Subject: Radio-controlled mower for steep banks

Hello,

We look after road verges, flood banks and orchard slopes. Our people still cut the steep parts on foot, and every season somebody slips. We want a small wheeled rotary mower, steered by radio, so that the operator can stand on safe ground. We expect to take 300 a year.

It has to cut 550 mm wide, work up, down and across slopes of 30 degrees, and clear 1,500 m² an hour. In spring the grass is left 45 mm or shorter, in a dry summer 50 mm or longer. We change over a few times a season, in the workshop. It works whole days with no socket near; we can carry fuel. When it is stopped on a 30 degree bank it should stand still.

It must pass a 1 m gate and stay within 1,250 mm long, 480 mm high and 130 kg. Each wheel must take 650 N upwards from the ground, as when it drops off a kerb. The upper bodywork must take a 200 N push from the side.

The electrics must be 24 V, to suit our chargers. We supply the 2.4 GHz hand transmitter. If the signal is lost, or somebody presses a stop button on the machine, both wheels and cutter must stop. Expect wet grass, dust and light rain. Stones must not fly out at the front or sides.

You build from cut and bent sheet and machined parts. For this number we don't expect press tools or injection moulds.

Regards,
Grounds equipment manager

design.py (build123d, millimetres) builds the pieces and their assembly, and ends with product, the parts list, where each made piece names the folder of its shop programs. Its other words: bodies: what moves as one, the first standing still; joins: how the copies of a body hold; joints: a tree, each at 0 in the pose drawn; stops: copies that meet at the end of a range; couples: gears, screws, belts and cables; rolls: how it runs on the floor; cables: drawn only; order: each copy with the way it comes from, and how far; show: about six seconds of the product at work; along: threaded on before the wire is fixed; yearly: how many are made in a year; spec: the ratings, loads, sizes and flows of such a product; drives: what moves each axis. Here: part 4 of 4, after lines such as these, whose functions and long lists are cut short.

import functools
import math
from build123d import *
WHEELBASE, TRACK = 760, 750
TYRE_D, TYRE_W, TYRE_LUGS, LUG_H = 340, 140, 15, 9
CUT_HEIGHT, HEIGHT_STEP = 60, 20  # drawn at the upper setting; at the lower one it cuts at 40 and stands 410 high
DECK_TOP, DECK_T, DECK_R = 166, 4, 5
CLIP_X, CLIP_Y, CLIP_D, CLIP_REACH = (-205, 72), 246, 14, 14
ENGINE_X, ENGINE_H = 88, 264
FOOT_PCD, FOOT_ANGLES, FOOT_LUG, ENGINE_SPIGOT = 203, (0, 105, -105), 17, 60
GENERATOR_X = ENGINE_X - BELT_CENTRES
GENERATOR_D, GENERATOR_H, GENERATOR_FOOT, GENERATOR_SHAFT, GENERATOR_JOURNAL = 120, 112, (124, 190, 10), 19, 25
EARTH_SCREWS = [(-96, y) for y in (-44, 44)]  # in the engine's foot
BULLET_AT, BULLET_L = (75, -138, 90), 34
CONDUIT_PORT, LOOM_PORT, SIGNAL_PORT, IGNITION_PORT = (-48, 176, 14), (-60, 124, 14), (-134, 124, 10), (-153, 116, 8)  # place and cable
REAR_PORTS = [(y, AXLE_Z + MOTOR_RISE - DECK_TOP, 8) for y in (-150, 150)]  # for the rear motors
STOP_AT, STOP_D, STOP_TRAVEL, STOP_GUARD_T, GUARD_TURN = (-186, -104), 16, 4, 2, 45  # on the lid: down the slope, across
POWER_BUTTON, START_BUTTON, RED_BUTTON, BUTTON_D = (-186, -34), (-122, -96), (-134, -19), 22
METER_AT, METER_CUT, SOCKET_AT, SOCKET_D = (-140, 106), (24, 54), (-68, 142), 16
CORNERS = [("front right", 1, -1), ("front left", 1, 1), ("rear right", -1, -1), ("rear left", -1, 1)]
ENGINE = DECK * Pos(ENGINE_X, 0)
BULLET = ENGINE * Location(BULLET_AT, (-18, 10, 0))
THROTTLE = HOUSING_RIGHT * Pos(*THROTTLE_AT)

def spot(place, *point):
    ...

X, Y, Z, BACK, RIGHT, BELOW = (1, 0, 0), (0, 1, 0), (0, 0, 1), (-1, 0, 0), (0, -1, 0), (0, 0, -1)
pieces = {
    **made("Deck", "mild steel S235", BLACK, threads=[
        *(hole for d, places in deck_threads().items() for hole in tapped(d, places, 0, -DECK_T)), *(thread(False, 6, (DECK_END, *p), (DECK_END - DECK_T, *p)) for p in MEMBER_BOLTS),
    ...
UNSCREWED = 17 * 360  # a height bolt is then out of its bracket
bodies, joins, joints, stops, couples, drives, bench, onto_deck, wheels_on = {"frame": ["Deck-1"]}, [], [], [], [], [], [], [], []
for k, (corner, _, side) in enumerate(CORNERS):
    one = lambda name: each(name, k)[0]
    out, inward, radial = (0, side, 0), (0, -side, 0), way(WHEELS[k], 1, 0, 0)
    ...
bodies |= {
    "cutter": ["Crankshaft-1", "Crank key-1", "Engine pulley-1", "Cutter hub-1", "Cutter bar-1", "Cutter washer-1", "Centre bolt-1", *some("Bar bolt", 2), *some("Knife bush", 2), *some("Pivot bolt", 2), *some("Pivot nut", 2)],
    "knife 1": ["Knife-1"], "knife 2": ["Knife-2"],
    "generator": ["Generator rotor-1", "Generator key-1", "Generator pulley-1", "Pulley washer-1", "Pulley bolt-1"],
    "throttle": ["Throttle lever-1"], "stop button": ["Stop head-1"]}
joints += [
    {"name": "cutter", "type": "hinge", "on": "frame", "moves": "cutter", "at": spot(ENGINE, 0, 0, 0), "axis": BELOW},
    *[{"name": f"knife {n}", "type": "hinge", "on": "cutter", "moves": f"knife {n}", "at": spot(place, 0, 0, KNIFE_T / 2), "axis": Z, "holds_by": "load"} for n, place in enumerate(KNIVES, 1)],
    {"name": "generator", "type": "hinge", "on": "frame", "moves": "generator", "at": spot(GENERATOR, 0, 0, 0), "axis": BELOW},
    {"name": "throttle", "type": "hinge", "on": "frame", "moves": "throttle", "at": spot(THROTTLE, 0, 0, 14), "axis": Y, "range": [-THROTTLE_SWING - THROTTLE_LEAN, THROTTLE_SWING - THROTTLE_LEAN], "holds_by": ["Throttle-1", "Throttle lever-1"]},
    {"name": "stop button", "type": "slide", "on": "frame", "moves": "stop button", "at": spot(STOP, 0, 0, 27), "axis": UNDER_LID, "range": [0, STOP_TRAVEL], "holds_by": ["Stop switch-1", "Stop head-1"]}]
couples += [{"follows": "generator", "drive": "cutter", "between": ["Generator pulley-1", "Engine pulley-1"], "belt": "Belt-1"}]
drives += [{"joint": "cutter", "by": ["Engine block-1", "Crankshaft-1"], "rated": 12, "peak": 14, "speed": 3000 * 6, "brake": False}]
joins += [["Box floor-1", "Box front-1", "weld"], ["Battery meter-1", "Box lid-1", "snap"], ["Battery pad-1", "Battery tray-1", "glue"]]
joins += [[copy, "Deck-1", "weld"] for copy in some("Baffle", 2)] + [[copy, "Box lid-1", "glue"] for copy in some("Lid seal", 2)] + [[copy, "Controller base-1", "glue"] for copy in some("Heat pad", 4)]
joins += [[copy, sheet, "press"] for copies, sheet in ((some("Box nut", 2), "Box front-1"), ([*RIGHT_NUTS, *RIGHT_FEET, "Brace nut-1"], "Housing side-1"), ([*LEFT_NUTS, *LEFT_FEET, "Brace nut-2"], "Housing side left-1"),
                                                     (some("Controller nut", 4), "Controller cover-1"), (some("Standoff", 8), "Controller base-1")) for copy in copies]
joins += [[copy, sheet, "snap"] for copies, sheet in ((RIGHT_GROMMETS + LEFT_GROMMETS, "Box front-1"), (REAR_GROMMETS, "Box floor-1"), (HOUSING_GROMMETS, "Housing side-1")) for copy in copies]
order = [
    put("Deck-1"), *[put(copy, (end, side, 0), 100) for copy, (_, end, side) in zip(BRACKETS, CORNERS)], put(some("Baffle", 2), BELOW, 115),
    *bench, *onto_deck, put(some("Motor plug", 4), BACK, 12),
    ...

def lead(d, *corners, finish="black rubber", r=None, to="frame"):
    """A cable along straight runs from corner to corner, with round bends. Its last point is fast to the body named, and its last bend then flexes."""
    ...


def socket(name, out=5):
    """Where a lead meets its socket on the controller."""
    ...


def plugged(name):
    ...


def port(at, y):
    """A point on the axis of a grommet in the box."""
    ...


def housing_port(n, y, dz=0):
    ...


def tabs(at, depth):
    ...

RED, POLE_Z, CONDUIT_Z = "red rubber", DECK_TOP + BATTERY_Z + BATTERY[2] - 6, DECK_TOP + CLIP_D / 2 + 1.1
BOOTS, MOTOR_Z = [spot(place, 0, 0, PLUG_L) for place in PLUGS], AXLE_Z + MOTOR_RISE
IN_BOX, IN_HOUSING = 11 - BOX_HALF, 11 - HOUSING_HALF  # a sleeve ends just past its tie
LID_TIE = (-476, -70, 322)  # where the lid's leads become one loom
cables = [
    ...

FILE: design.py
    lead(6, (-408, 84.5, POLE_Z), (-408, 104, POLE_Z), (-436, 104, 240), (-490, 104, 240), (-490, 83, 240)),  # minus to controller
    *[lead(CLIP_D, (-489, side * 85, 284), (-489, side * 131, 284), (-332, side * 131, 342), (-332, side * 246, 342), (-277, side * CLIP_Y, CONDUIT_Z), (130, side * CLIP_Y, CONDUIT_Z),
           (236, boot[1], MOTOR_Z), boot, to=f"{corner} drive") for (corner, end, side), boot in zip(CORNERS, BOOTS) if end > 0],  # front motors
    *[lead(8, (-492, side * 85, 212), (-492, side * 99, 212), (-472, side * 113, 219), (-472, side * REAR_PORTS[1][0], MOTOR_Z), (-541, side * REAR_PORTS[1][0], MOTOR_Z), (-541, boot[1], MOTOR_Z), boot,
           r=24, to=f"{corner} drive") for (corner, end, side), boot in zip(CORNERS, BOOTS) if end < 0],  # rear motors, in a loop that follows the cutting height
    # power loom: its two cores in the box, the sleeve, its two cores in the housing
    lead(6, (-379, 152.5, 255), (-300, 122, 255), (-300, 122, 350), (-300, -128, 350), (-300, -128, 290), (-341, -128, 290), (-341, IN_BOX, 290), finish=RED),
    lead(6, (-404, 83, POLE_Z), (-398, 100, POLE_Z), (-372, 114, 338), (-346, 96, 350), (-312, 40, 350), (-308, -116, 350), (-308, -116, 290), (-347, -116, 290), (-347, IN_BOX, 290)),
    lead(14, port(LOOM_PORT, IN_BOX), port(LOOM_PORT, -250), housing_port(1, -194), housing_port(1, IN_HOUSING), r=42),
    lead(6, housing_port(1, IN_HOUSING, 3), (-252, -97, 345), (-100, -98, 345), (-100, -100, 228), (-61, -100, 225), finish=RED),
    lead(6, housing_port(1, IN_HOUSING, -3), (-252, -84, 339), (-252, -69, 190), (-90, -67, 190), spot(ENGINE, *EARTH_SCREWS[0], FOOT_LUG + 2)),
    lead(6, (-55, -80, 225), (-24, -84, 216), (30, -132, 200), (96, -134, 206), (121, -110, 214), finish=RED),  # solenoid to starter
    lead(8, (GENERATOR_X, GENERATOR_D / 2, 215), (GENERATOR_X, 112, 215), (GENERATOR_X, 112, 252)),  # three phases to the regulator
    lead(5, (-135, 113, 280), (-112, 113, 280), (-98, 60, 290), (-90, -60, 250), (-61, -98, 221), finish=RED),  # regulator to the solenoid's battery stud
    lead(5, (-135, 113, 260), (-108, 113, 260), (-80, 80, 185), spot(ENGINE, *EARTH_SCREWS[1], FOOT_LUG + 2)),  # regulator to earth
    # signal loom to the solenoid's coil
    lead(4, port(SIGNAL_PORT, IN_BOX), port(SIGNAL_PORT, -150), (-418, -128, 280), (-452, -100, 250), *plugged("solenoid")),
    lead(10, port(SIGNAL_PORT, IN_BOX), port(SIGNAL_PORT, -218), (-330, -200, 322), housing_port(0, -176), housing_port(0, IN_HOUSING)),
    lead(4, housing_port(0, IN_HOUSING), housing_port(0, -100), (-108, -98, 360), (-108, -88, 204), (-77, -88, 204)),
    # ignition lead
    lead(3, port(IGNITION_PORT, IN_BOX), port(IGNITION_PORT, -146), (-440, -112, 234), *plugged("ignition")),
    lead(8, port(IGNITION_PORT, IN_BOX), port(IGNITION_PORT, -230), (-400, -230, 304), (-334, -232, 304), (-262, -232, 171), (106, -232, 171), (152, -160, 228), spot(BULLET, 0, 0, 0)),
    lead(4, spot(BULLET, 0, 0, BULLET_L), spot(BULLET, 0, 0, BULLET_L + 44), (181, -99, 338), finish="beige rubber"),
    # the lid's leads, but for the charging socket's two, end in one plug; their loops hang beside the batteries, and let the lid be lifted 300 and laid aside
    lead(4, tabs(STOP_AT, 32), tabs(STOP_AT, 42), LID_TIE),
    lead(3, tabs(POWER_BUTTON, 25), tabs(POWER_BUTTON, 36), LID_TIE),
    lead(3, tabs((START_BUTTON[0] - 4, START_BUTTON[1]), 23), (-436, -96, 347), (-456, -82, 340), LID_TIE),
    lead(3, tabs(RED_BUTTON, 23), (-452, -40, 346), LID_TIE),
    lead(3, tabs(METER_AT, 18), (-456, 90, 346), (-460, -10, 322), LID_TIE),
    lead(7, LID_TIE, (-480, -160, 312), (-480, -160, 254), (-318, -160, 254), (-318, -160, 196), (-420, -108, 196), (-420, -108, 253), *plugged("lid")),
    lead(3, tabs((SOCKET_AT[0], SOCKET_AT[1] + 3), 16), (-322, 150, 366), (-296, 146, 330), (-296, 140, 182), (-440, 120, 182), (-440, 122, 204), (-348, 124, 204), (-348, 160, 234), finish=RED),
    lead(3, tabs((SOCKET_AT[0], SOCKET_AT[1] - 3), 16), (-322, 142, 364), (-291, 138, 330), (-291, 132, 190), (-398, 114, 190), (-398, 112, 335), (-404, 80, 335)),
    lead(3, (-416, 150, 228), (-452, 112, 226), *plugged("contactor")),
    lead(3, (-323, 156, 284), (-320, 156, 254), (-320, 160, 238), finish=RED),  # the main fuse's battery stud to the small fuse
    lead(3, (-348, 160, 238), (-352, 138, 238), (-376, 126, 242), (-440, 116, 268), (-460, 92, 266), *plugged("battery rail"), finish=RED),
    lead(3, (-466, 167, 290), (-466, 150, 288), (-458, 110, 272), (-460, 70, 258), *plugged("receiver")),
    lead(2.5, (-497, 135, 321), (-478, 135, 321), (-468, 170, 334), (-466, 170, 316)),  # aerial
    lead(3, (-413, -154, 304), (-422, -144, 300), (-440, -108, 278), *plugged("box fan")),
    lead(3, (-468, -25, 248), (-468, -42, 248), socket("fan")),
    lead(6, spot(THROTTLE, 56, -16, 17), (-62, -146, 352), (-22, -153, 344), (12, -161, 324), (38, -169, 292), (53, -177, 252), (55, -187, 214), (40, -198, 169.5), (-10, -166, 169.5),
         (-20, -122, 236), (-14, 112, 238), (272, 112, 240), r=30),  # throttle cable to the governor
]
product = {
    "name": "Remote-controlled slope mower",
    "yearly": 300,
    "pieces": pieces,
    "bodies": bodies,
    "joins": joins,
    "joints": joints,
    "stops": stops,
    "couples": couples,
    "drives": drives,
    "rolls": {"along": X, "wheels": [[f"{corner} wheel", f"Tyre-{k}"] for k, (corner, _, _) in enumerate(CORNERS, 1)]},
    "cables": cables,
    "order": order,
    "show": [
        {"move": {"throttle": -40, "cutter": 360}, "seconds": 1},
        {"move": {"cutter": 2160, "roll": 900, "throttle": 0}, "seconds": 2.5, "steady": True},
        {"move": {"cutter": 3240, "roll": 0}, "seconds": 1.5, "steady": True},
        *({"move": {f"{corner} {joint}": to for corner, _, _ in CORNERS}, "seconds": 0.5} for joint, to in (("height bolt", UNSCREWED), ("height", HEIGHT_STEP), ("height bolt", 0)))],
    "spec": {"size": [WHEELBASE + TYRE_D, TRACK + TYRE_W, DECK_TOP + ENGINE_H], "grams": 113000, "volts": 24,
             "loads": [{"joint": "front right wheel", "newton_metres": 105}, {"on": "Wheel hub-1", "newtons": 650, "way": Z}, {"on": "Housing lid-1", "newtons": 200, "way": Y}]},
}
